**Product**
A round, laser-guided robot that vacuums and mops floors, with a charging dock.

**Who needs it, and why**
- Households with hard floors, rugs and door sills, who want daily cleaning without attending to it.
- A cheap product for its class: cost counts in every piece.

**Volume and making**
- 100,000 a year.
- We mould plastics and assemble small appliances by hand.
- Our toolroom is small, so side actions in moulds need a good reason.

**Size and mass**
- Robot: at most 330 mm across and 105 mm high, to pass under furniture. Soft brushes may reach further.
- Docked: at most 400 mm out from the wall.
- Robot and dock together: at most 2.7 kg.

**Cleaning**
- Suction of 2,000 Pa, rated at the fan.
- 430 ml of dust and 210 ml of water.
- An hour's mopping on one filling.
- Sweeps to within 10 mm of a wall.

**Moving**
- At least 0.25 m/s.
- Crosses sills of 15 mm.
- Maps rooms 7 m long.
- Notices what it touches, and does not drive off a stair.

**Power**
- 14.8 V battery supply, 35 W at most.
- Two hours' cleaning in standard mode.
- Charges within 6 hours from our stock adapter: 19 V, 0.6 A, 5.5 x 2.1 mm barrel plug.
- Makes contact on the dock even when it arrives 5 mm to one side.

**Owner's care**
- Emptying, refilling and clearing hair from the suction mouth need no tools.
- The battery can be replaced with a screwdriver.

**Environment and standards**
- Indoors, with dust, hair and wet floors.
- Household appliance safety to IEC 60335-2-2.

The designer's answer:

**Where 105 mm of height goes**

Height is the scarcest thing here. The laser must look over the whole robot, so its turret stands on top. I put the top panels at 77 mm and the turret's top at 95 mm, and almost everything else has to live below the panels. The belly is 10 mm above the floor.

The water is the first real choice. A flat tank clipped under the tail, above the cloth, would be easy to remove. Behind the roller there are about 21,800 mm² for it, so 210 ml needs 9.6 mm of depth, or 13 mm with two walls. That lifts everything above it, and the robot becomes 108 mm high. So dust and water share one bin inside the body, side by side, with the dust side also reaching over the fan.

The bin could slide out at the back, but the exhaust vents are there. It lifts out upward instead, under a large lid. That decides the turret's place: 63 mm ahead of the centre, which leaves the rear half of the top free. The body is 300 mm across.

**Pushing, turning and staying on the floor**

The two wheels stand on the body's diameter, 225 mm apart, so the robot turns within its own circle. A caster carries the nose. The robot weighs about 2.25 kg, or 22 N, and I allow 5 N of drag on a rug.

A cheap brushed 370 motor gives 2.4 mN m continuously. Two gear stages of 12 to 46 teeth make 14.7 to 1, which leaves about 0.9 N at each tyre: too little. Three stages make 56.3 to 1. At 74% efficiency that is 0.10 N m, or 3.1 N at each 65 mm tyre and 6.2 N for the pair. At the drive's current limit it is 0.36 N m, or 22 N for the pair. That equals the robot's weight, so grip normally gives out first.

The last gear's teeth then carry 0.36 / 0.0138 = 26 N. On the 3.6 mm face of the 12-tooth pinion, with a form factor of about 0.3, that is 26 / (3.6 x 0.6 x 0.3) = 40 MPa. Acetal yields at about 65, but doesn't stand 40 for millions of turns. The rated torque gives 11 MPa; how often the drive peaks, and the teeth's life then, must be worked out before release. The gear cases are glass-filled nylon, because they hold the shaft centres and the bearings. The axle runs in two sintered bushes.

Each gear case is also the wheel's arm, pivoting at the motor. It drops 25 degrees, which is 52.2 x sin 25 = 22 mm, so a tyre can follow the floor while the nose is on a sill. The spring pulls 9.1 N on a 31.5 mm horn. That gives 9.1 x 31.5 / 52.2 = 5.5 N at the tyre, little enough for the robot's weight to keep the arm on its upper stop on flat floors.

For sills, the bumper's underside is 17.7 mm up, so a 15 mm edge passes below it and meets a 33-degree ramp in the belly. Skids on the caster fork and roller guard take over, then a raised front edge on the mop plate. With the mop off, a tail skid 1 mm above the floor stops the robot from rearing.

**Picking up dirt**

A roller fixed to the chassis would press hard on rugs and miss hollows. Mine hangs in a deck that pivots 38 mm ahead of it and floats from 2 degrees down to 7 up, about 6 mm in all. A folded rubber bellows joins it to the bin. It must stay soft, because only the deck's own weight pushes the roller down.

A 365 motor drives the roller through 6.4 to 1, at 1,250 rpm. The rated 0.04 N m is 2.1 N at the blade tips. The guard unlatches by hand, then the roller's idle end swings down 12 degrees and the roller comes off its square drive.

Two side brushes turn on bought gearmotors. Each reaches 60 mm from a hub at x 84, y 85, so the bristles get to x 144 and y 145.

The fan is a bought 20 W brushless blower, rated at 2,000 Pa, on a rubber mount. Its air leaves through 15 rear slots. A small pump sends 3 ml a minute to four outlets over the cloth, through channels of equal length. Two springs of 1.2 N and the mop's own weight press the cloth down with about 3 N.

**Finding the way home**

The scanner is bought, with a range of 8 m. The bumper moves 4 mm against a leaf spring and works two switches. Five infrared sensors watch for stairs: one at the nose, one ahead of each wheel and one behind it. Without the rear two, nothing would see a stair behind a reversing robot. They look through windows in the mop plate and notches in the cloth.

The dock has two bronze leaves that touch pads under the nose. Charging from the front lets the robot drive straight in, and its docking receivers face the beacons. A bay in the dock's tongue leaves the caster room to swivel.

The pack holds 14.8 x 2.6 = 38.5 Wh. I estimate 17 W in standard mode, which gives 2.3 hours.

**Moulds for a small toolroom**

At 100,000 a year, moulding suits the housings, in ABS with walls of mostly 1.6 to 2 mm. Snap hooks usually need side actions. I let most barbs stand over windows in their own plates, so the mould reaches them straight. The front panel is an exception, because a window would show. Other slides form the vents, the bumper's and the dock's windows, the bin's inlet, the roller deck's throat, and cross holes in the bin, its door, the roller deck, caster fork and lid hinges.

The roller's core, blades and scraper are extruded and cut to length. Gaskets and cloth are die cut. The axle is cold headed, and the contacts are stamped.

**Putting it together and getting back in**

Arms, roller deck and bin are built aside. The chassis is filled from above: deck, arms, fan, pump, then main board. Leads run round the board's edge, with slack at the moving arms and deck. Ten screws from below close the body. The upper shell's four leads are then plugged in through two windows, which the snap-on front panel covers. The battery has its own hatch with four screws.

**Check against the brief**

- Size: met. 300 mm across, 95 mm high, 361 mm docked.
- Mass: about 2.4 kg with the dock, by estimate; to be weighed.
- Suction: met by the fan's rating, though the 35 W limit may at times slow the fan below it. What reaches the mouth is to be tested.
- Dust and water: met, at about 430 and 210 ml filled to the top.
- Mopping time: met. 210 / 3 = 70 minutes, so the water runs out well before the battery.
- Edges: not shown yet. With the body touching a side wall, the bristles stop 6 mm short, which leaves 4 mm for the gap at which the robot follows the wall. If the scanner can't hold that in a trial, a wall sensor must be added. The bristles come within 5 mm of a wall ahead, but only in front of their hubs, so the robot must also follow that wall sideways on.
- Speed: met. 529 degrees a second on a 32.5 mm radius is 0.30 m/s.
- Sills: not met yet. I estimate that from a standstill a square 15 mm edge needs a tyre friction near 1.6, and that at 0.6 the limit is about 5 mm; the tread and a run-up must do the rest. So the tyres need coarser lugs than their present 2 mm ones, to hook over the edge; their size is to be found on a real sill, and they may be noisier.
- Rooms: met by the scanner's 8 m.
- Touch and stairs: to be tested. The rear cliff sensors stand 48 mm behind the axle, so at 0.30 m/s a reversing robot has 48 / 300 = 0.16 s to stop before its wheels reach the edge. The tail is already over the edge when these see it, so stopping in time with a full bin is to be tested; if it fails, the robot must reverse more slowly. At full speed the bumper uses up its 4 mm before the robot stops, so the controller must slow it near whatever the scanner sees; the knock from things too low for the scanner is to be tested.
- 35 W: not met yet; it rests on a limit in the controller, which has still to be written. Fan, roller, side brushes, laser and pump are rated at 32.1 W together, which leaves 2.9 W for wheels and boards. With the wheel motors' 8 W the sum is 40.1 W before the boards, so the controller must cap the total at 35 W by slowing the roller, then the fan. These two are rated at 28 W, which is ample to give up 5.1 W and the boards' share; the loss in pickup is to be tested.
- Two hours: to be tested; the estimate is 2.3 hours.
- Charging: 2.6 Ah at about 0.49 A takes 5.3 hours; to be tested. The dock takes the 5.5 x 2.1 plug.
- Docking 5 mm aside: met at the contacts. Each 8 mm leaf keeps 6 mm of its width on the 14 mm pad. Homing is to be tested.
- Owner's care: met. Bin, filling plug and roller need no tools; the hatch needs a screwdriver, and so do the side brushes.
- Safety, hair and wet floors: to be tested. With the bin out, five bars over the fan leave gaps of (30 - 5 x 1.6) / 6 = 3.7 mm. Two bars would leave up to 9.2 mm, and a tapered test finger might reach in. The five cost some air flow: they leave about 500 mm² open, where two would leave 616.
- Simple moulds: mostly met; slides remain in nine moulds, and the bumper's also forms much of its inside.
- Cost: not costed; pieces, moulds and assembly must be priced before release.

The coarser lugs aren't in the model that follows yet, and they hold up its release, as do the sums on the gear teeth's life and on cost; the power limit is software and need only be ready before the first sale.

design.py (build123d, millimetres) builds the pieces and their assembly, and ends with product, the parts list, where each made piece names the folder of its shop programs. Its other words: bodies: what moves as one, the first standing still; joins: how the copies of a body hold; joints: a tree, each at 0 in the pose drawn; stops: copies that meet at the end of a range; couples: gears, screws, belts and cables; followers: pushed along until they touch; rolls: how it runs on the floor; springs: their two ends; cables: drawn only; order: each copy with the way it comes from, and how far; show: about six seconds of the product at work; along: threaded on before the wire is fixed; slings: cloth or cord fast to two bodies; bends: pressed aside as the other moves; limbs: a latch, tab or flap that bends as part of its piece; yearly: how many are made in a year; spec: the ratings, loads, sizes and flows of such a product; drives: what moves each axis; tools: tool points with their payload. Part 1 of 4:

FILE: design.py
"""Round laser robot vacuum with mop, standing nose first on its charging dock. x is to the right, y forward, z up."""

import math
from collections import namedtuple

from build123d import *


# ---------------------------------------------------------------- general sizes
WALL, THIN_WALL, RIB = 2, 1.6, 1.3
DRAFT, DEEP_DRAFT, SHUT_OFF = 1, 0.6, 3  # the last is for faces on which a mould's halves shut
CORNER, RIB_ROOT = 0.8, 0.5  # inside radii: between walls, and at ribs and bosses
LARGE_PILOT, LARGE_CLEAR, LARGE_BOSS = 2.3, 3.2, 6.2  # thread-forming screws 2.9
SMALL_PILOT, SMALL_CLEAR, SMALL_BOSS = 1.7, 2.5, 4.6  # thread-forming screws 2.2
SHORT_BARB, LONG_BARB, BARB_RAMP, SQUARE = 0.6, 0.8, 60, 90  # a ramped barb lets go at a firm pull, a square one only when its hook is pressed back
Hook = namedtuple("Hook", "reach through width thick ramp tail", defaults=(8, 1.2, BARB_RAMP, 2.9))  # root to barb; the plate that it stands on; its arm; its barb; barb to tip
PIN_D, PIN_SEAT, PIN_RUN = 2, 1.95, 2.15  # steel pins: pressed in at their knurls, and run on
MAGNET_D, MAGNET_THICK, MAGNET_BOSS = 6, 3, 9

# ---------------------------------------------------------------- body
BODY_R, CORE_R, PANEL_R, HEIGHT = 150, 140, 139, 95
BELLY_Z, FLOOR_Z, STEP_Z, SEAM_Z = 10, 12, 20, 45
DECK_Z, PANEL_Z, TOP_Z = 70, 75, 77
ROOF_Z, RIM_Z, CREASE_R, CREASE_Z = DECK_Z - WALL, 74.6, 145, 72.6
TUB_R = 136
RAMP_Y, RAMP_R, RAMP_ANGLE = -25, 151, 33  # the nose's ramp is a cone about this point
REAR_END_Y, REAR_END_SLOPE = -1.7, -0.57  # the rear wall's slanted ends, at the core
BUMPER_END_Y, BUMPER_END_SLOPE = 5.7, -0.36
LID_EDGE_Y, PANEL_EDGE_Y = 60.6, 61.6
TURRET_Y, RING_R, CAP_R, SEAM_GAP = 63, 39.3, 34, 0.4
KEY_R, KEY_WIDTH, KEY_HALF_ANGLE = 116, 17.4, 8
HOOD_R, HOOD_RISE, HOOD_TILT = 27, 3, 12


def both(*points):
    """Each point on the right, then its twin on the left."""
    return [(side * x, y) for x, y in points for side in (1, -1)]


def polar(radius, angle, x=0, y=0):
    return x + radius * math.cos(math.radians(angle)), y + radius * math.sin(math.radians(angle))


TOWER_Z, TOWER_SEAT_Z = 58, 55.5
FRONT_TOWERS = both((36, 121), (70, 105))
REAR_TOWERS = both(*(polar(141, angle) for angle in (-9, -40, -68)))
LEGS = [polar(31, angle, y=TURRET_Y) for angle in (45, 135, 225, 315)]
PANEL_HOOKS = [(x, y, 90) for x, y in both((58, 113))] + [(x, y, -90) for x, y in both((64, 66), (92, 66))]
PANEL_HOOK = Hook(PANEL_Z - ROOF_Z, 0)
PLUG_WINDOW, PLUG_WINDOW_AT = (21, 28), (56, 86)  # under the front panel
HINGE_X, HINGE_Y, HINGE_Z, HINGE_WIDTH, LID_SWING = 78, 72, 72, 10, 100
HINGE_SCREW_YS, HINGE_FOOT_Z, HINGE_GRIP, HINGE_ARM, HINGE_R = (39, 50), 70.5, 2.1, 3.8, 12.6
HINGE_PIN, HINGE_STOP_ANGLE, HINGE_BRIDGE, LID_MAGNET_AT = (3, 16), 31, 3, (-116, -58)
KEY_SWITCHES, SWITCH_HEIGHT, KEY_GAP, KEY_SWING = both((13, 115.3)), 2.1, 0.4, 2
KEY_FOOT_Z, KEY_ARM_X, KEY_ROOT_Y, KEY_PAD = 73.6, 22, 101, 3

# ---------------------------------------------------------------- bumper
BUMPER_TRAVEL, BUMPER_Z, BUMPER_BOSS_Z = 4, 19.7, 27
BUMPER_PEGS, BUMPER_PEG_D, BUMPER_SWAY = both((40, 125), (109, 72)), 5, 1.2
STRIP_SCREWS = both(*(polar(146.5, angle) for angle in (7, 32, 60)))
WINDOW_HALF, WINDOW_Z, WINDOW_HEIGHT = 44, 46, 16
LEAF_THICK, LEAF_RADIUS, LEAF_WIDTH, LEAF_SEAT_Z, LEAF_SCREW_Y, LEAF_Y = 0.3, 1.6, 8, 37, 135, 140.5
LEAF_MIDDLE, LEAF_WING, LEAF_WING_RADIUS, LEAF_WING_ANGLE, LEAF_PRELOAD = 6, 31.8, 5, 4, 3
LEAF_TAB, LEAF_TAIL, LEAF_NECK, LEAF_CORNER, LEAF_RAMP, LEAF_DROP = 10, 3.5, 1.4, 1, 8, 4.5
LEAF_FLAT = LEAF_Y - LEAF_RADIUS - LEAF_SCREW_Y + LEAF_TAIL
SENSOR_Z, RECEIVERS, SWITCHES = 37, both((16, 122)), both((55, 112.5))
CLIFF_Y, CLIFF_LIFT = 128, 5  # the front sensor stands higher, in the ramp
REAR_CLIFFS = both((112.3, -47.8))  # behind the wheels, between the housing's screw and the pump
CLIFF_SENSORS = [Pos(0, CLIFF_Y, CLIFF_LIFT), *(Pos(*at) * Rot(0, 0, 90) for at in both((114, 51))), *(Pos(*at) for at in REAR_CLIFFS)]

# ---------------------------------------------------------------- wheels
MODULE, PINION_TEETH, WHEEL_TEETH, SHIFT, BACKLASH, FACE = 0.6, 12, 46, 0.3, 0.1, 3.6
STAGE = MODULE * (PINION_TEETH + WHEEL_TEETH) / 2
TRACK, TYRE_D, TYRE_WIDTH, TREADS, HUB_D = 225, 65, 16, 24, 55
AXLE_Z, ARM_LENGTH, ARM_DROP = TYRE_D / 2, 3 * STAGE, 25
CASE_X, CASE_HALF, CASE_R = 95.3, 8.2, 17
CASE_INSIDE = CASE_HALF - WALL
GEAR_PLANES = (-5.9, -1.8, 2.3)
CASE_EARS = [(4, 20), (38, 20), (26, -20)]
WHEEL_FACE = (TRACK - TYRE_WIDTH) / 2 - CASE_X
HORN_R, HORN_WIDTH, ANCHOR_Y = 31.5, 7, -17
JOURNAL_D, JOURNAL_PLAY, STUB_D = 29, 0.3, 8
WHEEL_MOTOR_D, WHEEL_MOTOR_LENGTH, WHEEL_MOTOR_HOLES, WHEEL_MOTOR_BOSS, WHEEL_MOTOR_SHAFT = 24.4, 30.8, 17, 6.4, 2  # 370 can
HOUSING_Z, HUMP_Z, WHEEL_BACK_Y, WHEEL_FRONT_Y = 55.8, 66, -34, 39
HOUSING_SCREWS, HOUSING_EAR_ANGLES = [(112, -39.5), (127.3, 0), (96, 76.4)], (90, 180, 270)
SPRING_D, SPRING_WIRE, ANCHOR_D, HORN_HOLE = 6.5, 0.7, 3.1, 2.4
SPRING_FROM, SPRING_TO = ANCHOR_Y - 0.2 - ANCHOR_D / 2, ARM_LENGTH - HORN_HOLE / 2  # inside its hooks: from behind the post to the hole in the horn
CASTER_Y, CASTER_TRAIL, CASTER_D, CASTER_WIDTH, CASTER_ROOF_Z, CASTER_TOP_Z = 104, 5, 18, 12, 26, 37
STEM_D, STEM_LENGTH, STEM_HEAD_D, STEM_HEAD = 4, 18, 7, 1.5

# ---------------------------------------------------------------- roller and side brushes
ROLLER_Z, ROLLER_R, ROLLER_HALF, CORE_D, CORE_BORE, FELT_THICK = 19, 18.9, 64, 24, 15, 3
ROLLER_END, ROLLER_TILT = ROLLER_HALF + WALL + FELT_THICK, 12  # to come out, its idle end swings down by this angle
NOSE_FLATS, NOSE_PLAY, NOSE_X, NOSE_TIP, GEAR_X = 5.2, 0.25, 63.3, 2, 77.2  # the square nose of the last gear, on which it rocks
ARCH_R, DECK_FOOT_Z, DECK_RIGHT, DECK_LEFT = 20, 5, 70.5, -73
DECK_PIVOT_Y, DECK_ARM_X, DECK_LIFT, DECK_SAG, DECK_SCREW_Y, DECK_STOP_Y, DECK_REST_Y = 38, 64, 7, 2, 24, -7, 29
CLAMP_SCREWS, CLAMP_Z = both((52.5, DECK_PIVOT_Y)), 21.1
THROAT_HALF, THROAT_Z, THROAT_HEIGHT, COLLAR, COLLAR_LENGTH = 28.5, 31, 14, 1.5, 2.8
SLEEVES, SLEEVE_WALL, SLEEVE_STEP, SLEEVE_RISE, SLEEVE_SPREAD, CUFF_GRIP = 5, 0.8, 1.6, 1.3, 0.5, 0.2
CUFF_SEAT = ARCH_R + WALL + COLLAR_LENGTH + 0.3  # the cuff's shoulder, a bond line behind the collar's end
IDLER_TEETH, IDLER_PINION_TEETH, ROLLER_TEETH, TRAIN_ANGLE = 48, 25, 40, 55
IDLER_AT = polar(MODULE * (IDLER_PINION_TEETH + ROLLER_TEETH) / 2, TRAIN_ANGLE)
GATE_WELL_AT, GATE_WELL_D, GATE_WELL_DEPTH = (6.8, 0), 4, 0.6  # it sinks the last gear's gate below the face that runs by the cover
ROLLER_MOTOR_AT = polar(MODULE * (PINION_TEETH + IDLER_TEETH) / 2, TRAIN_ANGLE, *IDLER_AT)
ROLLER_MOTOR_D, ROLLER_MOTOR_LENGTH, ROLLER_MOTOR_HOLES, ROLLER_MOTOR_BOSS, ROLLER_MOTOR_SHAFT = 27.7, 31, 16, 10, 2.3  # 365 can
COVER_SCREWS, COVER_INSIDE = [(-3, 30), (31, 14)], 10.8
GUARD_HALF, LATCH_Y, KEEPER_Z, KEEPER_CHEEK, KEEPER_HEIGHT = 26.7, 24.8, 7, 1.5, 2
GUARD_LATCHES = [(x, LATCH_Y * way, 90 * way) for x in (-50, 50) for way in (1, -1)]
GUARD_LATCH = Hook(ROLLER_Z - KEEPER_Z, WALL, 10, ramp=SQUARE, tail=4)
SKID_X, SKID_WIDTH, SKID_HEEL, SKID_TIP = 68.9, 2.4, (GUARD_HALF, DECK_FOOT_Z - WALL), (39.5, 11)
BRUSH_X, BRUSH_Y, BRUSH_REACH, BRUSH_ANGLES, BRUSH_ARM, BRUSH_Z = 84, 85, 60, (2, 171), 28, 6
TUFT_D, TUFT_DEPTH, TUFT_DROOP = 2.5, 5, 12
GEARMOTOR_EARS, GEARMOTOR_EAR_Z = [(-4, -14.5), (-4, 14.5)], 20

# ---------------------------------------------------------------- air and water
BIN_HALF, BIN_FRONT_Y, BIN_R, BIN_FOOT_Z, BIN_TOP_Z = 99, -32, 133, 13, 70.5
BAY_HALF, BAY_FRONT_Y, BAY_Z, TANK_FOOT_Z = 38, -65.5, 47, 19
FILTER_HALF, FILTER_Y, FILTER_LENGTH, FILTER_Z, FILTER_THICK, FILTER_RIM = 31, -96, 50, 54, 10, 2.5
DOOR_Z, WELL_Y = BIN_TOP_Z + 2, BIN_FRONT_Y + 1
BIN_MAGNETS, BIN_MAGNET_Z, MAGNET_GAP = both((62, -102)), 15, 0.2
DOOR_HINGE_XS, DOOR_HINGE_Y, DOOR_SWING, KNUCKLE_R, KNUCKLE_WIDTH, DOOR_PIN = (-66, 6), BIN_FRONT_Y + 3.9, 270.9, 2.6, 7.5, 12
DOOR_LATCH, DOOR_LATCH_R, DOOR_LATCH_ANGLE = Hook(13, THIN_WALL, 16, ramp=SQUARE, tail=5.5), BIN_R + 2.6, -103
DOOR_LATCH_AT = (*polar(DOOR_LATCH_R, DOOR_LATCH_ANGLE), DOOR_LATCH_ANGLE)
BIN_LIFT = 130
FILL_AT, MAGNET_AT, TANK_TOP_Z, FILTER_SEAL, FILTER_SEAL_GAP = (68, -78), (70, -38.3), BIN_TOP_Z - THIN_WALL, 3, 2.2
FAN_Y, FAN_R, FAN_FOOT_Z, FAN_TOP_Z, FAN_INLET = -100, 31, 14, 43, 30
HOLDER_Z, HOLDER_SCREWS = 22, [(29, -72), (-29, -72), (-29, -125)]
VENT_XS, VENT_Z, VENT_WIDTH, VENT_HEIGHT, OUTLET_REACH = range(-28, 29, 4), 33, 2.4, 17, 31
WATER_Y, VALVE_X, PUMP_X, TUBE_Z, PUMP_SCREW = -58, 84, 111, 15.2, (108, -68)
DOOR_GASKET_THICK, FAN_GASKET_THICK, SILENCER_THICK, THIN_FOAM, THIN_FOAM_GAP = 3, 3, 6, 2, 1.4
FLAP_WIDTH, FLAP_HEIGHT, FLAP_THICK, FLAP_TOP_Z, FLAP_ROOT = 62, 24, 0.5, 45, 5
MOP_FRONT_Y, MOP_R, MOP_Z, MOP_FLOAT, SKI_LENGTH, SKI_HALF = -42, 147, 3, 1.5, 10, 136
MOP_TOP_Z, MOP_STOP_Z = MOP_Z + WALL, BELLY_Z - MOP_FLOAT
SKI_HEEL, SKI_TOE = (MOP_FRONT_Y, 1.2), (MOP_FRONT_Y + SKI_LENGTH, MOP_STOP_Z - 1.3)
MOP_HOOK = Hook(STEP_Z + WALL + MOP_FLOAT - MOP_TOP_Z, WALL, thick=1.5)
MOP_LATCH = MOP_HOOK._replace(width=14, ramp=SQUARE)
MOP_HOOKS = {hook: [(*polar(143.4, angle), angle) for angle in (right, -180 - right)] for hook, right in ((MOP_LATCH, -25), (MOP_HOOK, -55))}
MOP_PEGS, MOP_PEG_D, MOP_PEG_Z, MOP_SPRING_D, MOP_SPRING_WIRE, MOP_SEAT_Z = both((30, -87)), 7.4, 17, 9, 0.5, BELLY_Z + 1
TAPES, TAPE_SIZE, TAPE_THICK = [(x, -77) for x in (-80, 0, 80)], (20, 60), 0.7
DRIP_PITCH, DRIP_D, DRIP_LANES, DRIP_COVER_Z, CHANNEL_WIDTH, CHANNEL_DEPTH = 66, 1.2, (-64, -67.4, -70.8), 7.6, 1.6, 1.2
DRIPS = [(DRIP_PITCH * (k - 1.5), DRIP_LANES[2]) for k in range(4)]
NOZZLE_D, NOZZLE_Z, NOZZLE_SEAT = 3.7, 9.6, 5.3  # sealed by an O-ring 3.5 x 1
TAIL_HALF, TAIL_Y, TAIL_Z, TAIL_PEG = 3, -126, 1, (0, -112)
DRIP_PEGS, LOCATOR_D = [(-75, DRIP_LANES[0]), (85, DRIP_LANES[1])], 2.4

# ---------------------------------------------------------------- electrics
PACK_Y, PACK_HALF, PACK_WIDTH, HATCH_TOP_Z = 53, 35, 36.8, 11.8
WELL_Z = HATCH_TOP_Z + THIN_FOAM_GAP + PACK_WIDTH
HATCH_SCREWS, HATCH_SEAT_Z = both((41.5, 36.5), (41.5, 70)), 13.8
MAIN_BOARD_Z, MAIN_BOARD_SCREWS = 52.5, both((43, 84), (44, 102))
MAIN_BOARD_OUTLINE = [(-68, 42), (68, 42), (68, 92), (46, 114), (-46, 114), (-68, 92)]
MAP_BOARD_AT, MAP_BOARD_SIZE, MAP_BOARD_HOLES = (-44, -6, 58.4), (73, 39), both((33, 16), (33, -16))
KEY_BOARD_AT, KEY_BOARD_SIZE, KEY_BOARD_HOLES = (0, 116, DECK_Z), (62, 20), both((27, -5))
BOARD_THICK, KEY_BOARD_THICK = 1.6, 1
KEY_PLUG, MAP_PLUG, RADIO_AT, SUPPLY_PLUG, CONTACT_PLUG = (0, 5), (-21.5, 16), (-24.5, -3), (26, -6), (-10, 8)  # each on its own board
LASER_Z, LASER_HEAD_R, LASER_MOTOR_AT, BELT_Z, BELT_D, PULLEY_R = 61.5, 27, (-36, 29), 66.5, 1.5, 4.8
LASER_SCREWS = [*both((39, 81)), (21, 26), (-10, 21)]
SPEAKER_AT, HALL_AT, ANTENNA_AT, FAN_LEAD_X = (-66, 56.5), (70, -22), (-68, 25), 60
EH, PH, ZH, GH, ACH, SH = 2.5, 2, 1.5, 1.25, 1.2, 1  # pitches of the JST plugs; only leads with the same pin-out share a kind
SOCKETS = {  # on the main board, the battery's underneath: x, y, and the angle, number and pitch of the pins
    "right wheel": (63.5, 52, 90, 6, PH), "right brush": (63.5, 65, 90, 2, GH), "right cliff": (63.5, 74.5, 90, 4, ZH), "pump": (63.5, 84, 90, 2, ZH),
    "roller": (54, 47.5, 90, 2, PH), "battery": (40, 57, 90, 5, PH), "fan": (54, 70.5, 90, 4, PH), "tank": (55, 81, 90, 3, GH), "keys": (55, 91.5, 90, 5, GH),
    "left wheel": (-63.5, 52, 90, 6, PH), "left brush": (-63.5, 65, 90, 2, GH), "left cliff": (-63.5, 74.5, 90, 4, ZH), "speaker": (-54, 48, 90, 2, ACH),
    "laser": (-55, 78, 90, 4, GH), "mapping": (-55, 90, 90, 6, GH),
    "left switch": (-34, 109.1, 0, 2, SH), "left receiver": (-24, 109.5, 0, 3, GH), "front cliff": (-13.5, 109.5, 0, 3, GH), "pads": (12, 109.5, 0, 2, EH),
    "right receiver": (24, 109.5, 0, 3, GH), "right switch": (34, 109.1, 0, 2, SH)}
PADS, PAD_SIZE, PAD_THICK, PAD_TAB, PAD_RADIUS = both((30, 107)), 14, 0.4, 5, 0.4
PAD_LIP, PAD_RISE, PAD_FLAT, PAD_LENGTH = 3, FLOOR_Z - BELLY_Z - 2 * PAD_RADIUS, PAD_SIZE - 0.6, PAD_SIZE - 1.6
PAD_LEG = PAD_RISE + math.pi / 2 * (PAD_RADIUS + PAD_THICK / 2) + PAD_LIP

# ---------------------------------------------------------------- dock
DOCK_BACK_Y, DOCK_FOOT_Y, DOCK_FOOT_WIDTH, DOCK_CAP_Y, DOCK_CAP_LENGTH, DOCK_CAP_WIDTH = 211, 165, 124.5, 190, 122, 38
DOCK_HEIGHT, DOCK_SEAM_Z, DOCK_SHELF_Z, APRON_Z, SOLE_Z = 90, 87, 78, 7, 1
APRON_Y, APRON_FLAT, TONGUE_HALF, TONGUE_Y = 140, 54, 41, 94
CASTER_BAY, CASTER_BAY_Y, CASTER_BAY_FLARE = 21, 121, 3.5
LAMP_AT, LAMP_D = (18, 192.5), 3
DOCK_WINDOW_HALF, DOCK_WINDOW_Z, DOCK_WINDOW_HEIGHT = 37, 40, 42
DOCK_TOWERS, DOCK_CAP_SCREWS = both((48, 191)), both((32, DOCK_CAP_Y))
DOCK_BOARD_AT, DOCK_BOARD_SIZE, DOCK_BOARD_HOLES = (0, 188, 38), (76, 26), both((32, 4))
BEACON_X, BAFFLE_FRONT_Y, BAFFLE_BACK_Y, BAFFLE_Z, BAFFLE_SLOT = 2.7, 172, 189, 46, 2.2
DOCK_FEET = both((16, 200), (30, 128))
SOCKET_ANGLE, SOCKET_Z, SOCKET_D, SOCKET_HOLE, SOCKET_GRIP = -33, 17, 8, 8.2, 3.3
CONTACT_WIDTH, CONTACT_THICK, CONTACT_RADIUS, CONTACT_TAIL_Y, CONTACT_PEG_YS = 8, 0.4, 2, 178, (146, 156)
CONTACT_ANGLE, CONTACT_CREST, CONTACT_PRELOAD, CONTACT_RIB_YS = 13, 43, 6, (141, 160)
CONTACT_FLAT, CONTACT_RAMP, CONTACT_NOSE, CONTACT_PEG_D, WIRE_HOLE_D, WIRE_HOLE_Y = 41, 29.3, 8, 2.5, 1.5, 175


# ---------------------------------------------------------------- outlines and features
def rect(x0, x1, y0, y1, radius=0):
    with BuildSketch() as sketch:
        with Locations(((x0 + x1) / 2, (y0 + y1) / 2)):
            RectangleRounded(abs(x1 - x0), abs(y1 - y0), radius) if radius else Rectangle(abs(x1 - x0), abs(y1 - y0))
    return sketch.sketch


def centred(width, height, radius=0, at=(0, 0)):
    return rect(at[0] - width / 2, at[0] + width / 2, at[1] - height / 2, at[1] + height / 2, radius)


def disc(radius, at=(0, 0)):
    with BuildSketch() as sketch:
        with Locations(at):
            Circle(radius)
    return sketch.sketch


def polygon(points, radius=0):
    area = sum(a[0] * b[1] - a[1] * b[0] for a, b in zip(points, [*points[1:], points[0]]))
    with BuildSketch() as sketch:
        Polygon(*(points if area > 0 else points[::-1]), align=None)
        if radius:
            fillet(sketch.vertices(), radius)
    return sketch.sketch


def hexagon(flats):
    return polygon([polar(flats / math.sqrt(3), 60 * k) for k in range(6)])


def stadium(length, width, at=(0, 0)):
    with BuildSketch() as sketch:
        with Locations(at):
            SlotOverall(length, width)
    return sketch.sketch


def ear(at, angle, length, width):
    """A lug that is round about a screw and runs toward the wall that carries it."""
    return Pos(*at) * Rot(0, 0, angle) * (disc(width / 2) + rect(0, length, -width / 2, width / 2))


def wrap(*circles):
    """The outline of a belt drawn anticlockwise round circles (x, y, radius)."""
    pairs = list(zip(circles, [*circles[1:], circles[0]]))
    normals = [math.degrees(math.atan2(b[1] - a[1], b[0] - a[0]) - math.acos((a[2] - b[2]) / math.dist(a[:2], b[:2]))) for a, b in pairs]
    with BuildSketch() as sketch:
        with BuildLine():
            for k, (a, b) in enumerate(pairs):
                CenterArc(a[:2], a[2], normals[k - 1], (normals[k] - normals[k - 1]) % 360)
                Line(polar(a[2], normals[k], *a[:2]), polar(b[2], normals[k], *b[:2]))
        make_face()
    return sketch.sketch


def rounded(outline, radius):
    with BuildSketch() as sketch:
        add(outline)
        fillet(sketch.vertices(), radius)
    return sketch.sketch


def rounded_at(outline, end, radius):
    """The outline with the corners of its left end (0) or its right end (-1) rounded."""
    with BuildSketch() as sketch:
        add(outline)
        if radius:
            fillet(sketch.vertices().group_by(Axis.X)[end], radius)
    return sketch.sketch


def prism(outline, z0, z1, draft=DRAFT, on=Plane.XY):
    """A body that has the outline's size at z0 and narrows toward z1 by the draft (or widens, if that is negative)."""
    way = math.copysign(1, z1 - z0)
    bodies = []
    for face in outline.faces():
        body = Solid.extrude(face, (0, 0, z1 - z0))
        if draft:
            sides = [side for side in body.faces() if abs(side.normal_at().Z) < 0.5]
            body = body.draft(sides, Plane(origin=(0, 0, 0), z_dir=(0, 0, way)), draft)
        bodies.append(body.moved(on.location * Pos(0, 0, z0)))
    return bodies[0] if len(bodies) == 1 else Part(bodies)


def peg(at, diameter, z0, z1, draft=0, on=Plane.XY):
    base = Plane(origin=(*at, z0), x_dir=(1, 0, 0), z_dir=(0, 0, z1 - z0))
    height, radius = abs(z1 - z0), diameter / 2
    body = Solid.make_cone(radius, radius - height * math.tan(math.radians(draft)), height, base) if draft else Solid.make_cylinder(radius, height, base)
    return body.moved(on.location)


def spun(points, at=(0, 0)):
    """A body of revolution about z through the points (radius, z), with its seam at the back."""
    return Solid.revolve((Plane.XZ * polygon(points)).face(), 360, Axis.Z).moved(Pos(*at) * Rot(0, 0, -90))


def pad(outline, z0, z1, draft=DRAFT, on=Plane.XY):
    add(prism(outline, z0, z1, draft, on))


def pocket(outline, z0, z1, draft=DRAFT, on=Plane.XY):
    add(prism(outline, z0, z1, draft, on), mode=Mode.SUBTRACT)


def bosses(points, diameter, z0, z1, draft=DEEP_DRAFT, on=Plane.XY):
    add([peg(at, diameter, z0, z1, draft, on) for at in points])


def holes(points, diameter, z0, z1, draft=None, on=Plane.XY):
    """Cored from z0; deep ones taper, unless they are fits."""
    draft = DEEP_DRAFT * (abs(z1 - z0) > 3) if draft is None else draft
    add([peg(at, diameter, z0, z1, draft, on) for at in points], mode=Mode.SUBTRACT)


def lead_in(points, diameter, z, way, size=0.3):
    """A chamfer at the mouth of holes that run from z along way."""
    holes(points, diameter + 2 * size, z, z + way * (size + 0.05), 45)


def at_height(edges, z):
    return [edge for edge in edges if all(abs((edge @ place).Z - z) < 0.01 for place in (0, 0.5, 1))]


def blunt(body, z, radius=CORNER):
    """The body with its edges at z rounded."""
    return body.fillet(radius, at_height(body.edges(), z))


def blunt_all(body, open_z, radius=CORNER):
    """The body with all its outside corners rounded, but for those at open_z."""
    edges = inside_corners(body, way=-1)
    return body.fillet(radius, [edge for edge in edges if edge not in at_height(edges, open_z)])


def inside_corners(body, edges=None, way=1):
    """Those of the edges, or of all that it has, at which two faces meet in a sharp inside corner (or an outside one, if way is -1)."""
    edges, normals, corners = set(body.edges() if edges is None else edges), {}, []
    for face in body.faces():
        for edge in (edge for edge in face.edges() if edge in edges):
            normal = face.normal_at(edge @ 0.5)
            if edge in normals and way * normal.cross(edge % 0.5).dot(normals[edge]) > 0.8:
                corners.append(edge)
            normals[edge] = normal
    return corners


def root_fillet(part, z, radius=RIB_ROOT):
    """Rounds the inside corners that the last feature has left at z."""
    fillet(inside_corners(part.part, at_height(part.edges(Select.LAST), z)), radius)


def hook_places(hooks, z, down=False):
    return [Pos(x, y, z) * Rot(0, 0, angle) * Rot(180 * down, 0, 0) for x, y, angle in hooks]


def hook_half(hook, z=0):
    """Half its width at z above its root: it tapers, and has its named width where it enters its keeper."""
    return hook.width / 2 + (hook.reach - WALL - z) * math.tan(math.radians(SHUT_OFF))


def hook_flanks(hook, length=2):
    foot, tip = -hook.through, hook.reach + hook.tail
    return prism(polygon([(side * hook_half(hook, z), z) for side, z in ((-1, foot), (1, foot), (1, tip), (-1, tip))]), -hook.thick - 1, length + 2, 0, Plane.YZ)


def hook_reliefs(places, hook, length=1.1):
    """The room under each barb, which runs on through the plate so that the mould reaches it."""
    reach, depth = hook.reach, hook.reach + 1 + hook.through
    barb = polygon([polar(-2, 90 - hook.ramp, y=reach), polar(4, 90 - hook.ramp, y=reach), (4, reach + 3), (-2, reach + 3)])
    back, front = -depth * math.tan(math.radians(DEEP_DRAFT)), length + depth * math.tan(math.radians(SHUT_OFF))
    side = polygon([(0, reach + 1), (length, reach + 1), (front, -hook.through), (back, -hook.through)]) - barb
    relief = prism(side, -hook.width, hook.width, 0, Plane.XZ) & hook_flanks(hook, length)
    return [relief.moved(place) for place in places]


def snap_hooks(places, hook):
    """Snap hooks that rise from their places; each barb looks along x and has a lead-in of under 30 degrees."""
    reach, barb = hook.reach, LONG_BARB if hook.reach > 9 else SHORT_BARB
    heel = -hook.thick - reach * math.tan(math.radians(DEEP_DRAFT))
    side = polygon([(heel, 0), (barb, 0), (barb, reach + 0.9), (-0.1, reach + 2.6), (-0.25, reach + hook.tail), (-hook.thick, reach + hook.tail), (-hook.thick, reach)])
    body = prism(side, -hook.width, hook.width, 0, Plane.XZ) & hook_flanks(hook)
    add([body.moved(place) - relief for place, relief in zip(places, hook_reliefs(places, hook))])
    if hook.through:
        add(hook_reliefs(places, hook), mode=Mode.SUBTRACT)


def hook_tab(hook, back):
    """The plate that carries a hook beside a wall."""
    return prism(rect(back, 0, -hook_half(hook), hook_half(hook)), 0, -hook.through, 0)


def hook_band(hook, x0, x1, beyond=0):
    """From x0 to x1 along a barb, as wide as the hook with its play and a margin."""
    half = hook.width / 2 + 0.25 + beyond
    return rect(x0, x1, -half, half)


def hook_slots(hooks, hook, z0, z1, beyond=0):
    return [prism(hook_band(hook, -hook.thick - 1.2, 0.1, beyond), z0, z1, 0).moved(place) for place in hook_places(hooks, 0)]


def magnet_seats(points, mouth_z, way):
    holes(points, MAGNET_D + 0.1, mouth_z, mouth_z + way * MAGNET_THICK, 0)


def gear_outline(teeth, shift=0, turn=0):
    """Involute teeth of 20 degrees, the first on the x axis unless turned by a part of a pitch."""
    pressure, pitch_r = math.radians(20), MODULE * teeth / 2
    base_r, tip_r, root_r = pitch_r * math.cos(pressure), pitch_r + MODULE * (1 + shift), pitch_r - MODULE * (1.25 - shift)
    thick = MODULE * (math.pi / 2 + 2 * shift * math.tan(pressure)) - BACKLASH / 2

    def half(radius):
        angle = math.acos(min(base_r / radius, 1))
        return math.degrees(thick / 2 / pitch_r + math.tan(pressure) - pressure - math.tan(angle) + angle)

    radii, pitch, edges = (root_r, (max(root_r, base_r) + tip_r) / 2, tip_r), 360 / teeth, []
    for middle in ((k + turn) * pitch for k in range(teeth)):
        up, down = [polar(r, middle - half(r)) for r in radii], [polar(r, middle + half(r)) for r in radii[::-1]]
        edges += [Edge.make_three_point_arc(*up), Edge.make_line(up[-1], down[0]), Edge.make_three_point_arc(*down)]
        edges.append(Edge.make_line(down[-1], polar(root_r, middle + pitch - half(root_r))))
    return Face(Wire(edges))


def strip_section(start, heading, steps, thick):
    """The side view of a bent strip: steps are straight lengths, or (inside radius, angle) with left turns positive, along its middle."""
    point, sides = Vector(*start), ([], [])
    across = lambda at, angle, side: at + Vector(*polar(side * thick / 2, angle + 90))
    for step in steps:
        if isinstance(step, tuple):
            radius, angle = math.copysign(step[0] + thick / 2, step[1]), step[1]
            centre = point + Vector(*polar(radius, heading + 90))
            track = [(centre - Vector(*polar(radius, heading + angle * f + 90)), heading + angle * f) for f in (0, 0.5, 1)]
        else:
            track = [(point, heading), (point + Vector(*polar(step, heading)), heading)]
        for edges, side in zip(sides, (1, -1)):
            points = [across(at, angle, side) for at, angle in track]
            edges.append(Edge.make_three_point_arc(*points) if len(points) == 3 else Edge.make_line(*points))
        point, heading = track[-1]
    ends = [Edge.make_line(sides[0][k] @ t, sides[1][k] @ t) for k, t in ((0, 0), (-1, 1))]
    return Face(Wire([*sides[0], *sides[1], *ends]))


FRONTWARD = Plane(origin=(0, 0, 0), x_dir=(-1, 0, 0), z_dir=(0, 1, 0))  # sketches that are extruded along +y
REARWARD = Plane.XZ


# ---------------------------------------------------------------- chassis
def behind(end_y, slope, inset=0):
    """All that lies behind the two slanted end faces which meet the core at end_y."""
    y = lambda x: end_y + slope * (x - CORE_R) - inset * math.hypot(1, slope)
    return polygon([(-165, y(165)), (-130, y(130)), (130, y(130)), (165, y(165)), (165, -165), (-165, -165)])


def wheel_rooms(grow=0):
    """The room that the right gear case takes in the floor, and that of its wheel."""
    return (rect(CASE_X - CASE_HALF - 0.8 - grow, CASE_X + CASE_HALF + 0.8 + grow, -CASE_R - 2 - grow, ARM_LENGTH + CASE_R + 2 + grow),
            rect((TRACK - TYRE_WIDTH) / 2 - 2 - grow, (TRACK + TYRE_WIDTH) / 2 + 1.5 + grow, WHEEL_BACK_Y - grow, WHEEL_FRONT_Y + grow))


def wheel_opening(grow=0):
    case, wheel = wheel_rooms(grow)
    return rounded(case + wheel, CORNER + 0.8 * grow)


def housing_ears():
    return [ear(at, angle, 4.6, 6.8) for at, angle in zip(HOUSING_SCREWS, HOUSING_EAR_ANGLES)]


def arm_bearings():
    """The seats of the right arm's two journals, half in the chassis and half in the housing."""
    return [peg((ARM_LENGTH, AXLE_Z), JOURNAL_D + JOURNAL_PLAY, CASE_X - 14, CASE_X, on=Plane.YZ), peg((ARM_LENGTH, AXLE_Z), STUB_D + 0.2, CASE_X + 1, CASE_X + 14, on=Plane.YZ)]


def twins(bodies):
    return [twin for body in bodies for twin in (body, body.mirror(Plane.YZ))]


def hatch_outline(grow=0):
    return rect(-46 - grow, 46 + grow, 31 - grow, 75.5 + grow, 3 + grow)


def nose_ramp(lift=0):
    """What lies under the ramp that lifts the nose onto a sill of 15."""
    foot, tip = (polar(length, RAMP_ANGLE, RAMP_R, BELLY_Z + lift) for length in (-2, 14))
    return spun([foot, (tip[0], foot[1]), tip], (0, RAMP_Y))


def plug_bay(grow=0):
    """Beside the pack, for its lead and plug."""
    return rect(PACK_HALF - 0.5, 44 + grow, 44 - grow, 64.6 + grow, 1 + grow)


def make_chassis():
    """The bottom tub, with wells and posts for every module.."""
    ledge_z = STEP_Z + WALL
    with BuildPart() as part:
        add(spun([(0, BELLY_Z), (TUB_R - 3, BELLY_Z), (TUB_R, BELLY_Z + 3), (TUB_R + 0.1, STEP_Z), (CORE_R, STEP_Z), (CORE_R - 0.3, SEAM_Z), (CORE_R - 1.8, SEAM_Z),
                  (CORE_R - 2.1, ledge_z), (TUB_R - 1.85, ledge_z), (TUB_R - 2, 13.8), (TUB_R - 3.8, FLOOR_Z), (0, FLOOR_Z)]))
        fillet(inside_corners(part.part), CORNER)
        pad((disc(BODY_R - 2.3) - disc(CORE_R - 1)) & behind(REAR_END_Y, REAR_END_SLOPE, 2.7), STEP_Z, ledge_z, 0)
        root_fillet(part, ledge_z)
        # bin well, with the bellows' notch in its front wall
        well = rect(-BIN_HALF - 3, BIN_HALF + 3, -100, WELL_Y + WALL) - rect(-BIN_HALF - 1, BIN_HALF + 1, -101, WELL_Y)
        within = spun([(0, BELLY_Z + 1), (TUB_R - 3.4, BELLY_Z + 1), (TUB_R - 1, 13.4), (TUB_R - 1, STEP_Z + 1), (CORE_R - 1, STEP_Z + 1), (CORE_R - 1, SEAM_Z), (0, SEAM_Z)])
        add((prism(well, FLOOR_Z, SEAM_Z, DEEP_DRAFT) & within) - twins([prism(rect(45, 110, -110, -20), AXLE_Z, SEAM_Z + 1, -DRAFT)]))
        add(twins([prism(rect(BIN_HALF - 0.4, BIN_HALF + 2, -45.8, -44), FLOOR_Z, 28, DEEP_DRAFT)]))
        notch = sleeve(SLEEVES - 1, SLEEVE_WALL + 0.1).bounding_box()
        pocket(centred(notch.size.X, 6, at=(0, WELL_Y + 1)), notch.min.Y, SEAM_Z, -DEEP_DRAFT)
        # wheel wells
        add(twins([prism(wheel_opening(WALL), FLOOR_Z, AXLE_Z, DEEP_DRAFT)]))
        add(twins([prism(ear, FLOOR_Z, AXLE_Z, DEEP_DRAFT) for ear in housing_ears()]))
        fillet(inside_corners(part.part, at_height(part.edges(), FLOOR_Z)), CORNER)
        add(twins([prism(wheel_opening(), BELLY_Z, FLOOR_Z, 0), prism(wheel_opening(), FLOOR_Z, AXLE_Z, -DEEP_DRAFT), *arm_bearings()]), mode=Mode.SUBTRACT)
        holes(both(*HOUSING_SCREWS), LARGE_PILOT, AXLE_Z, AXLE_Z - 9)
        holes(both(*HOUSING_SCREWS), 3.6, BELLY_Z, AXLE_Z - 11)
        # roller opening with slots for the skids, the deck's cradles and its lower stops
        rest_z = ROLLER_Z - 3 - (DECK_PIVOT_Y - DECK_REST_Y) * math.tan(math.radians(DECK_SAG))
        add(twins([prism(centred(3.6, 8, at=(DECK_ARM_X - 3.6, DECK_PIVOT_Y)), FLOOR_Z, CLAMP_Z), prism(centred(5, 2, at=(DECK_ARM_X, DECK_REST_Y + 1)), FLOOR_Z, rest_z)]))
        root_fillet(part, FLOOR_Z, RIB_ROOT - 0.1)
        pocket(rect(DECK_LEFT - 6, CASE_X - CASE_HALF - 3, BIN_FRONT_Y + 3.4, 28, 2) + [rect(x - 1.9, x + 1.9, 27, SKID_TIP[0] + 1.5) for x in (SKID_X, -SKID_X)], BELLY_Z, FLOOR_Z + CORNER, 0)
        add(twins([peg((DECK_PIVOT_Y, ROLLER_Z), 4.2, 56, DECK_ARM_X, on=Plane.YZ), prism(centred(6, 4.2, at=(DECK_ARM_X - 3.6, DECK_PIVOT_Y)), ROLLER_Z, CLAMP_Z, -DRAFT)]), mode=Mode.SUBTRACT)
        bosses(CLAMP_SCREWS, SMALL_BOSS + 0.2, FLOOR_Z, CLAMP_Z)
        root_fillet(part, FLOOR_Z)
        holes(CLAMP_SCREWS, SMALL_PILOT, CLAMP_Z, FLOOR_Z)
        # battery well
        pad(hatch_outline(THIN_WALL), FLOOR_Z, HATCH_SEAT_Z + WALL)
        root_fillet(part, FLOOR_Z, CORNER)
        pad(centred(2 * PACK_HALF + 5.4, PACK_WIDTH + 4.8, 2.7, (0, PACK_Y)) + plug_bay(1.7), FLOOR_Z, WELL_Z + THIN_WALL, DEEP_DRAFT)
        root_fillet(part, HATCH_SEAT_Z + WALL, CORNER)
        bosses(HATCH_SCREWS, SMALL_BOSS, HATCH_SEAT_Z + WALL, 21.5)
        add([prism(centred(2, 24, at=(x, 58)), WELL_Z + THIN_WALL, MAIN_BOARD_Z) for x in (-20, 20)])
        pocket(hatch_outline(), BELLY_Z, HATCH_SEAT_Z)
        root_fillet(part, HATCH_SEAT_Z)
        pocket(centred(2 * PACK_HALF + 2, PACK_WIDTH + 1.4, 1, (0, PACK_Y)), HATCH_SEAT_Z, WELL_Z, DEEP_DRAFT)
        root_fillet(part, WELL_Z)
        holes(HATCH_SCREWS, SMALL_PILOT, HATCH_SEAT_Z, 20.2)
        pocket(plug_bay(), HATCH_SEAT_Z, WELL_Z + THIN_WALL, DEEP_DRAFT)
        # caster well
        add(blunt(peg((0, CASTER_Y), 39, FLOOR_Z, CASTER_ROOF_Z + WALL, DRAFT), CASTER_ROOF_Z + WALL, CORNER + WALL))
        root_fillet(part, FLOOR_Z, CORNER)
        bosses([(0, CASTER_Y)], 8.2, CASTER_ROOF_Z + WALL, CASTER_TOP_Z, DRAFT)
        root_fillet(part, CASTER_ROOF_Z + WALL, CORNER)
        holes([(0, CASTER_Y)], 35, BELLY_Z, CASTER_ROOF_Z, DRAFT)
        root_fillet(part, CASTER_ROOF_Z, CORNER)
        holes([(0, CASTER_Y)], STEM_D + 0.2, CASTER_ROOF_Z, CASTER_TOP_Z, 0)
        lead_in([(0, CASTER_Y)], STEM_D + 0.2, CASTER_TOP_Z, -1)
        # side brush drives, the nose's ramp, cliff sensors and charging pads
        ears = both(*((BRUSH_X + x, BRUSH_Y + y) for x, y in GEARMOTOR_EARS))
        bosses(ears, SMALL_BOSS + 0.2, FLOOR_Z, GEARMOTOR_EAR_Z)
        root_fillet(part, FLOOR_Z)
        add(nose_ramp(2.4) & within)
        holes(ears, SMALL_PILOT, GEARMOTOR_EAR_Z, FLOOR_Z)
        holes(both((BRUSH_X, BRUSH_Y)), 12, BELLY_Z, FLOOR_Z)
        pad(rect(-10, 10, CLIFF_Y - 5.7, TUB_R - 1), FLOOR_Z, FLOOR_Z + CLIFF_LIFT)
        add([prism(centred(15.2, 7.2), BELLY_Z, FLOOR_Z, 0).moved(place) for place in CLIFF_SENSORS], mode=Mode.SUBTRACT)
        add([prism(centred(PAD_TAB + 1, 1.4, at=(x, y + way * (PAD_SIZE / 2 + 0.4))), BELLY_Z, FLOOR_Z, 0) for x, y in PADS for way in (1, -1)], mode=Mode.SUBTRACT)
        # nose: bumper spring, docking receivers and bumper switches
        add(peg((0, LEAF_SCREW_Y + 0.6), 6.4, ledge_z - 1.5, LEAF_SEAT_Z, DEEP_DRAFT) & prism(disc(CORE_R - 1) - disc(TUB_R - 1.85), STEP_Z, SEAM_Z, 0))
        add(peg((0, LEAF_SCREW_Y + 0.6), 6.4, FLOOR_Z - 1, LEAF_SEAT_Z, DEEP_DRAFT) & within)
        bosses(RECEIVERS + SWITCHES, 6.4, FLOOR_Z, SENSOR_Z)
        notches = [(0, 10.4, LEAF_SEAT_Z)] + [(x, 6.2, SENSOR_Z) for x, _ in RECEIVERS + SWITCHES]
        add([prism(rect(x - width / 2, x + width / 2, 123, 142), z, SEAM_Z, -DRAFT) for x, width, z in notches], mode=Mode.SUBTRACT)
        pocket(rect(-5.2, 5.2, LEAF_Y - LEAF_RADIUS, 142), LEAF_SEAT_Z, LEAF_SEAT_Z - 1, 0)
        holes(RECEIVERS + SWITCHES + [(0, LEAF_SCREW_Y)], SMALL_PILOT, SENSOR_Z, SENSOR_Z - 7)
        holes(RECEIVERS + SWITCHES, 3.2, BELLY_Z, SENSOR_Z - 9, DEEP_DRAFT)
        pocket(centred(16.6, 9, at=(0, CLIFF_Y)), BELLY_Z, BELLY_Z + CLIFF_LIFT)
        # fan seat and exhaust gap, pump and tank spigot
        pad(disc(22.6, (0, FAN_Y)), FLOOR_Z, FLOOR_Z + 3, 0)
        root_fillet(part, FLOOR_Z)
        pocket(Pos(0, FAN_Y) * (disc(21.1) + rect(-24, 0, -2.1, 2.1)), FLOOR_Z, FLOOR_Z + 3, 0)
        bosses(HOLDER_SCREWS, LARGE_BOSS, FLOOR_Z, HOLDER_Z)
        root_fillet(part, FLOOR_Z)
        holes(HOLDER_SCREWS, LARGE_PILOT, HOLDER_Z, FLOOR_Z)
        pocket(rect(-FAN_R - 3, FAN_R + 3, -145, -129), ledge_z, SEAM_Z, -DRAFT)
        bosses([PUMP_SCREW], SMALL_BOSS + 0.2, FLOOR_Z, 20)
        root_fillet(part, FLOOR_Z)
        holes([PUMP_SCREW], SMALL_PILOT, 20, FLOOR_Z)
        pocket(centred(4, 6, at=(BIN_HALF + 2, WATER_Y)) + centred(5, 4, at=(FAN_LEAD_X, BIN_FRONT_Y + 2)), FLOOR_Z, AXLE_Z, -DRAFT)
        holes([(VALVE_X, WATER_Y)], 4.1, BELLY_Z, FLOOR_Z)
        holes([(PUMP_X, WATER_Y)], NOZZLE_SEAT, BELLY_Z, FLOOR_Z)
        lead_in([(PUMP_X, WATER_Y)], NOZZLE_SEAT, FLOOR_Z, -1)
        # slots and guides for the mop, and holes for the drip cover and the tail skid
        add([slot for hook, hooks in MOP_HOOKS.items() for slot in hook_slots(hooks, hook, STEP_Z, ledge_z, 0.2)], mode=Mode.SUBTRACT)
        bosses(MOP_PEGS, MOP_PEG_D + 3.8, FLOOR_Z, MOP_PEG_Z + MOP_FLOAT + 1.8)
        root_fillet(part, FLOOR_Z)
        holes(MOP_PEGS, MOP_PEG_D + 0.4, BELLY_Z, MOP_PEG_Z + MOP_FLOAT + 0.2)
        holes(MOP_PEGS, MOP_SPRING_D + 0.6, BELLY_Z, MOP_SEAT_Z)
        holes([*DRIP_PEGS, TAIL_PEG], LOCATOR_D + 0.2, BELLY_Z, FLOOR_Z)
        holes([(0, TAIL_Y)], SMALL_CLEAR, BELLY_Z, FLOOR_Z)
        # speaker seat and grille
        pad(disc(15.4, SPEAKER_AT) - disc(14.1, SPEAKER_AT), FLOOR_Z, FLOOR_Z + 2.5, 0)
        holes([SPEAKER_AT] + [polar(radius, 360 * k / count, *SPEAKER_AT) for radius, count in ((4.5, 6), (9, 12)) for k in range(count)], 3.2, BELLY_Z, FLOOR_Z)
        # ribs that carry the bin and keep it against the bellows, and magnets that keep it down
        add(twins([prism(Rot(0, 0, -58) * rect(BIN_R - 0.45, CORE_R, -0.9, 0.9), FLOOR_Z, 28, DEEP_DRAFT) & within]))
        bosses(BIN_MAGNETS, MAGNET_BOSS, FLOOR_Z, BIN_MAGNET_Z - MAGNET_GAP)
        root_fillet(part, FLOOR_Z)
        magnet_seats(BIN_MAGNETS, BIN_MAGNET_Z - MAGNET_GAP, -1)
        add([prism(centred(RIB, 50, at=(x, -64)), FLOOR_Z, BIN_FOOT_Z, 0) for x in (-88, -48)] + [prism(centred(110, RIB, at=(-25, -42)), FLOOR_Z, BIN_FOOT_Z, 0)])
        add([prism(centred(RIB + 0.2, 50, at=(x, -64)), FLOOR_Z, TANK_FOOT_Z) for x in (48, 72)])
        root_fillet(part, FLOOR_Z)
        # posts for the main board, and towers for the shell's screws
        bosses(MAIN_BOARD_SCREWS, 7.6, FLOOR_Z, MAIN_BOARD_Z)
        root_fillet(part, FLOOR_Z, CORNER)
        holes(MAIN_BOARD_SCREWS, LARGE_PILOT, MAIN_BOARD_Z, MAIN_BOARD_Z - 9.5)
        holes(MAIN_BOARD_SCREWS, 4.2, BELLY_Z, MAIN_BOARD_Z - 11.5, DEEP_DRAFT)
        bosses(FRONT_TOWERS, 9.8, FLOOR_Z, TOWER_Z)
        bosses(REAR_TOWERS, 9.6, ledge_z, TOWER_Z)
        holes(FRONT_TOWERS, 7, BELLY_Z, TOWER_SEAT_Z, DEEP_DRAFT)
        holes(REAR_TOWERS, 6.8, STEP_Z, TOWER_SEAT_Z, DEEP_DRAFT)
        holes(FRONT_TOWERS + REAR_TOWERS, LARGE_CLEAR, TOWER_SEAT_Z, TOWER_Z)
        add(nose_ramp(), mode=Mode.SUBTRACT)
    return part.part


def make_tail_skid():
    """With the mop off, the tail lands on it before the robot has reared by half a degree.."""
    side = polygon([(TAIL_Y + 22, BELLY_Z), (TAIL_Y + 2, TAIL_Z), (TAIL_Y - 2, TAIL_Z), (TAIL_Y - 4.5, TAIL_Z + 2.5), (TAIL_Y - 6, BELLY_Z)])
    with BuildPart() as part:
        pad(centred(2 * TAIL_HALF, 60, at=(0, TAIL_Y)), BELLY_Z, 0, DEEP_DRAFT)
        add(prism(side, -2 * TAIL_HALF, 2 * TAIL_HALF, 0, Plane.YZ), mode=Mode.INTERSECT)
        add(prism(centred(2 * (TAIL_HALF - THIN_WALL), 9, 1, (0, TAIL_Y + 7)), BELLY_Z, 0) & prism(Pos(0, WALL) * side, -TAIL_HALF, TAIL_HALF, 0, Plane.YZ), mode=Mode.SUBTRACT)
        bosses([TAIL_PEG], LOCATOR_D, BELLY_Z, FLOOR_Z - 0.4)
        holes([(0, TAIL_Y)], SMALL_PILOT, BELLY_Z, TAIL_Z + 2.5)
    return part.part


def make_battery_hatch():
    with BuildPart() as part:
        pad(hatch_outline(-0.3), BELLY_Z, HATCH_TOP_Z)
        bosses(HATCH_SCREWS, 7.4, HATCH_TOP_Z, HATCH_SEAT_Z)
        holes(HATCH_SCREWS, 4.8, BELLY_Z, FLOOR_Z)
        holes(HATCH_SCREWS, SMALL_CLEAR, FLOOR_Z, HATCH_SEAT_Z)
    return part.part


def battery_pad_outline():
    return centred(2 * PACK_HALF - 12, PACK_WIDTH - 8, 3)


def make_battery_pad():
    return flat(battery_pad_outline(), THIN_FOAM)


# ---------------------------------------------------------------- upper shell, top panels and turret
def rim(foot_z, flange_r, inside=False):
    """The glossy rim that the bumper and the rear wall share, as a full body of revolution; or the room inside it."""
    lean = lambda z: (z - STEP_Z) * math.tan(math.radians(DEEP_DRAFT))
    wall, shoulder_z = WALL * inside, 68.6 - 0.8 * inside
    with BuildSketch(Plane.XZ) as section:
        with BuildLine():
            foot, shoulder, crease = (BODY_R - wall - lean(foot_z), foot_z), (BODY_R - wall - lean(shoulder_z), shoulder_z), (CREASE_R + 0.8 - 0.5 * inside, CREASE_Z - wall)
            groove = [] if inside else [(CREASE_R + 0.55, CREASE_Z - 0.6), (CREASE_R - 0.4, CREASE_Z - 0.6)]
            Polyline(crease, *groove, (CREASE_R - 0.6 - 0.4 * inside, CREASE_Z - wall), (flange_r, RIM_Z - 0.7 * wall), (0, RIM_Z - 0.7 * wall), (0, foot_z), foot, shoulder)
            RadiusArc(shoulder, crease, -(5.5 - wall))
        make_face()
    return Solid.revolve(section.sketch.face(), 360, Axis.Z).moved(Rot(0, 0, -90))

def bin_outline(grow=0):
    return rounded(disc(BIN_R + grow) & rect(-BIN_HALF - grow, BIN_HALF + grow, -150, BIN_FRONT_Y + grow), max(5 + grow, 1))


def chassis_room():
    """What the chassis' wall takes of the upper shell's skirt, and of the inner edges of the rear wall's ends."""
    return peg((0, 0), 2 * CORE_R + 0.4, SEAM_Z, STEP_Z, -SHUT_OFF)


def vents():
    return [prism(centred(VENT_WIDTH, VENT_HEIGHT, at=(x, VENT_Z)), BODY_R + 3, CORE_R + 2, DRAFT, REARWARD) for x in VENT_XS]


def make_upper_shell():
    """The deck under the top panels, with the rear half of the rim and the rear wall."""
    map_screws = [(MAP_BOARD_AT[0] + x, MAP_BOARD_AT[1] + y) for x, y in MAP_BOARD_HOLES]
    key_screws = [(x, KEY_BOARD_AT[1] + y) for x, y in KEY_BOARD_HOLES]
    with BuildPart() as part:
        add(rim(STEP_Z, CORE_R) & prism(behind(REAR_END_Y, REAR_END_SLOPE), STEP_Z, TOP_Z, DEEP_DRAFT))
        add(blunt(peg((0, 0), 2 * PANEL_R - 0.4, TOP_Z, DECK_Z, DRAFT), DECK_Z), mode=Mode.SUBTRACT)
        bosses([(0, 0)], 2 * CORE_R + 0.3, STEP_Z, DECK_Z)
        add(blunt(peg((0, 0), 2 * (CORE_R - WALL) + 0.3, STEP_Z, ROOF_Z, DEEP_DRAFT), ROOF_Z), mode=Mode.SUBTRACT)
        room = (rim(STEP_Z, PANEL_R - 0.4, inside=True) & prism(behind(REAR_END_Y, REAR_END_SLOPE, WALL), STEP_Z, TOP_Z, DEEP_DRAFT)).solid()
        room = room.fillet(CORNER, [edge for edge in inside_corners(room, way=-1) if edge.bounding_box().size.Z > SEAM_Z - STEP_Z])
        add([room - peg((0, 0), 2 * PANEL_R + 3.4, ROOF_Z, TOP_Z, -DRAFT), chassis_room()], mode=Mode.SUBTRACT)
        add(vents(), mode=Mode.SUBTRACT)
        # all that follows lies under the top panels
        pad(bin_outline(4.4) & rect(-110, 110, -85, 0), ROOF_Z, ROOF_Z - 3, 0)
        pocket(bin_outline(3), ROOF_Z - 3, DECK_Z, -DRAFT)
        notches = [centred(DOOR_PIN + 3, 2 * KNUCKLE_R + 3.6, at=(x, DOOR_HINGE_Y)) for x in DOOR_HINGE_XS] + [door_latch(0) * hook_band(DOOR_LATCH, -3, 1.9, 2.5)]
        add([prism(notch, ROOF_Z - 3, DECK_Z, 0) for notch in notches], mode=Mode.SUBTRACT)
        bosses(FRONT_TOWERS, LARGE_BOSS, TOWER_Z, ROOF_Z, -DEEP_DRAFT)
        bosses(REAR_TOWERS, LARGE_BOSS - 0.4, TOWER_Z, CREASE_Z - 0.2, -DEEP_DRAFT)
        holes(FRONT_TOWERS + REAR_TOWERS, LARGE_PILOT, TOWER_Z, ROOF_Z)
        # laser and turret
        holes([(0, TURRET_Y)], 2 * LASER_HEAD_R + 2, ROOF_Z, DECK_Z)
        holes(LEGS, SMALL_CLEAR, ROOF_Z, DECK_Z)
        holes(LASER_SCREWS, 2.9, ROOF_Z, DECK_Z)
        # lid hinges: two cheeks carry each pin, and the bridge between them stops the gooseneck
        band = lambda half, y0, y1: rect(HINGE_X - half, HINGE_X + half, y0, y1)
        slot, bridge_y = HINGE_WIDTH / 2 + 0.3, PANEL_EDGE_Y + HINGE_BRIDGE
        add(twins([prism(band(slot + 3, PANEL_EDGE_Y, HINGE_Y + 3.5) - band(slot, bridge_y, 100), DECK_Z, HINGE_Z + 1.6)]))
        add(twins([prism(band(slot + RIB, 37.5, 98) - band(slot, 30, 100), ROOF_Z, ROOF_Z - 6, DEEP_DRAFT)]))
        add(twins([prism(band(slot, 33, PANEL_EDGE_Y) + band(slot, bridge_y, HINGE_Y + 7), ROOF_Z, DECK_Z, 0), prism(hinge_arm(180 + HINGE_STOP_ANGLE, HINGE_R), HINGE_X - slot, HINGE_X + slot, 0, Plane.YZ).moved(Pos(0, HINGE_Y, HINGE_Z))]), mode=Mode.SUBTRACT)
        add(twins([peg((HINGE_Y, HINGE_Z), HINGE_PIN[0] + 0.2, HINGE_X - 9, HINGE_X + 9, on=Plane.YZ), prism(centred(18, HINGE_PIN[0] + 0.2, at=(HINGE_X, HINGE_Y)), HINGE_Z, HINGE_Z + 2, -DRAFT)]), mode=Mode.SUBTRACT)
        # lid magnet, panel hooks and bumper pegs
        bosses([LID_MAGNET_AT], MAGNET_BOSS, ROOF_Z, DECK_Z - MAGNET_THICK - THIN_WALL)
        magnet_seats([LID_MAGNET_AT], DECK_Z, -1)
        add(hook_slots(PANEL_HOOKS, PANEL_HOOK, ROOF_Z, DECK_Z), mode=Mode.SUBTRACT)
        bosses(BUMPER_PEGS, BUMPER_PEG_D, DECK_Z, RIM_Z, DRAFT)
        add([prism(centred(12, RIB, at=(x, y)), DECK_Z, flange_underside(y) - 0.2, 0) for x, y in BUMPER_PEGS])
        # boards, tank sensor and the roller deck's upper stop
        bosses(map_screws, SMALL_BOSS, MAP_BOARD_AT[2] + BOARD_THICK, ROOF_Z, -DEEP_DRAFT)
        holes(map_screws, SMALL_PILOT, MAP_BOARD_AT[2] + BOARD_THICK, ROOF_Z)
        bosses(key_screws + [HALL_AT], SMALL_BOSS, ROOF_Z - 5, ROOF_Z, -DEEP_DRAFT)
        holes(key_screws, SMALL_PILOT, DECK_Z, ROOF_Z - 5)
        holes([HALL_AT], SMALL_PILOT, ROOF_Z - 5, ROOF_Z + 0.8)
        pocket(centred(14, 8, 1, (0, KEY_BOARD_AT[1] + KEY_PLUG[1])), ROOF_Z, DECK_Z, 0)
        stop_z = ROLLER_Z + (ARCH_R + WALL) / math.cos(math.radians(DECK_LIFT)) + (DECK_PIVOT_Y - DECK_STOP_Y) * math.tan(math.radians(DECK_LIFT))
        pad(rect(4, 16, DECK_STOP_Y, DECK_STOP_Y + RIB) + centred(RIB, 6, at=(10, DECK_STOP_Y + 3)), stop_z, ROOF_Z, -DEEP_DRAFT)
        # windows, through which the shell's leads are plugged into the main board, and stiffening ribs
        add(twins([prism(centred(*PLUG_WINDOW, 3, PLUG_WINDOW_AT), ROOF_Z, DECK_Z, 0)]), mode=Mode.SUBTRACT)
        add([prism(centred(RIB, 36, at=(x, 80)), ROOF_Z, ROOF_Z - 3, 0) for x in (-44.5, 44.5)] + [prism(centred(RIB, 50, at=(x, -2)), ROOF_Z, ROOF_Z - 3, 0) for x in (-86, 86)])
    return part.part


def key_outline(grow=0):
    with BuildSketch() as sketch:
        SlotArc(Edge.make_circle(KEY_R, start_angle=90 - KEY_HALF_ANGLE, end_angle=90 + KEY_HALF_ANGLE), KEY_WIDTH + 2 * grow)
    return sketch.sketch


def top_disc():
    return spun([(0, PANEL_Z), (PANEL_R, PANEL_Z), (PANEL_R - 0.03, TOP_Z - 0.6), (PANEL_R - 0.6, TOP_Z), (0, TOP_Z)])


def make_front_panel():
    with BuildPart() as part:
        add(top_disc())
        pocket(rect(-150, 150, -150, PANEL_EDGE_Y) + disc(RING_R + SEAM_GAP, (0, TURRET_Y)), PANEL_Z, TOP_Z, 0)
        pocket(key_outline(0.3), PANEL_Z, TOP_Z, 0)
        # underside: ribs that stand on the deck, the hinge pins' keepers, and six hooks
        add(twins([prism(centred(RIB, length, at=(x, y)), PANEL_Z, DECK_Z) for x, y, length in ((43.5, 88, 18), (68, 92, 26), (98, 76, 26))]))
        add(twins([prism(centred(2, 6, at=(HINGE_X + way * (HINGE_WIDTH / 2 + 1.8), HINGE_Y)), PANEL_Z, HINGE_Z + 1.7, 0) for way in (1, -1)]))
        snap_hooks(hook_places(PANEL_HOOKS, PANEL_Z, down=True), PANEL_HOOK)
    return part.part


def make_key():
    """The pill hangs on two thin arms; each end gives onto its own switch, start or home."""
    arm, foot = rect(KEY_ARM_X - 1.5, KEY_ARM_X + 1.5, KEY_ROOT_Y, KEY_R - 3), rect(KEY_ARM_X - 1.5, 44, KEY_ROOT_Y - KEY_PAD, KEY_ROOT_Y)
    with BuildPart() as part:
        pad(key_outline(), KEY_FOOT_Z, TOP_Z, 0)
        chamfer(part.edges().group_by(Axis.Z)[-1], 0.3)
        # arms, welded at their pads, and plungers
        add(twins([prism(arm, KEY_FOOT_Z, KEY_FOOT_Z + 1.1, 0), prism(foot, KEY_FOOT_Z, PANEL_Z, 0)]))
        pocket(key_outline(-1.4), KEY_FOOT_Z, TOP_Z - THIN_WALL, 0)
        bosses(KEY_SWITCHES, 2, TOP_Z - THIN_WALL, DECK_Z + KEY_BOARD_THICK + SWITCH_HEIGHT + KEY_GAP, 0)
    return part.part
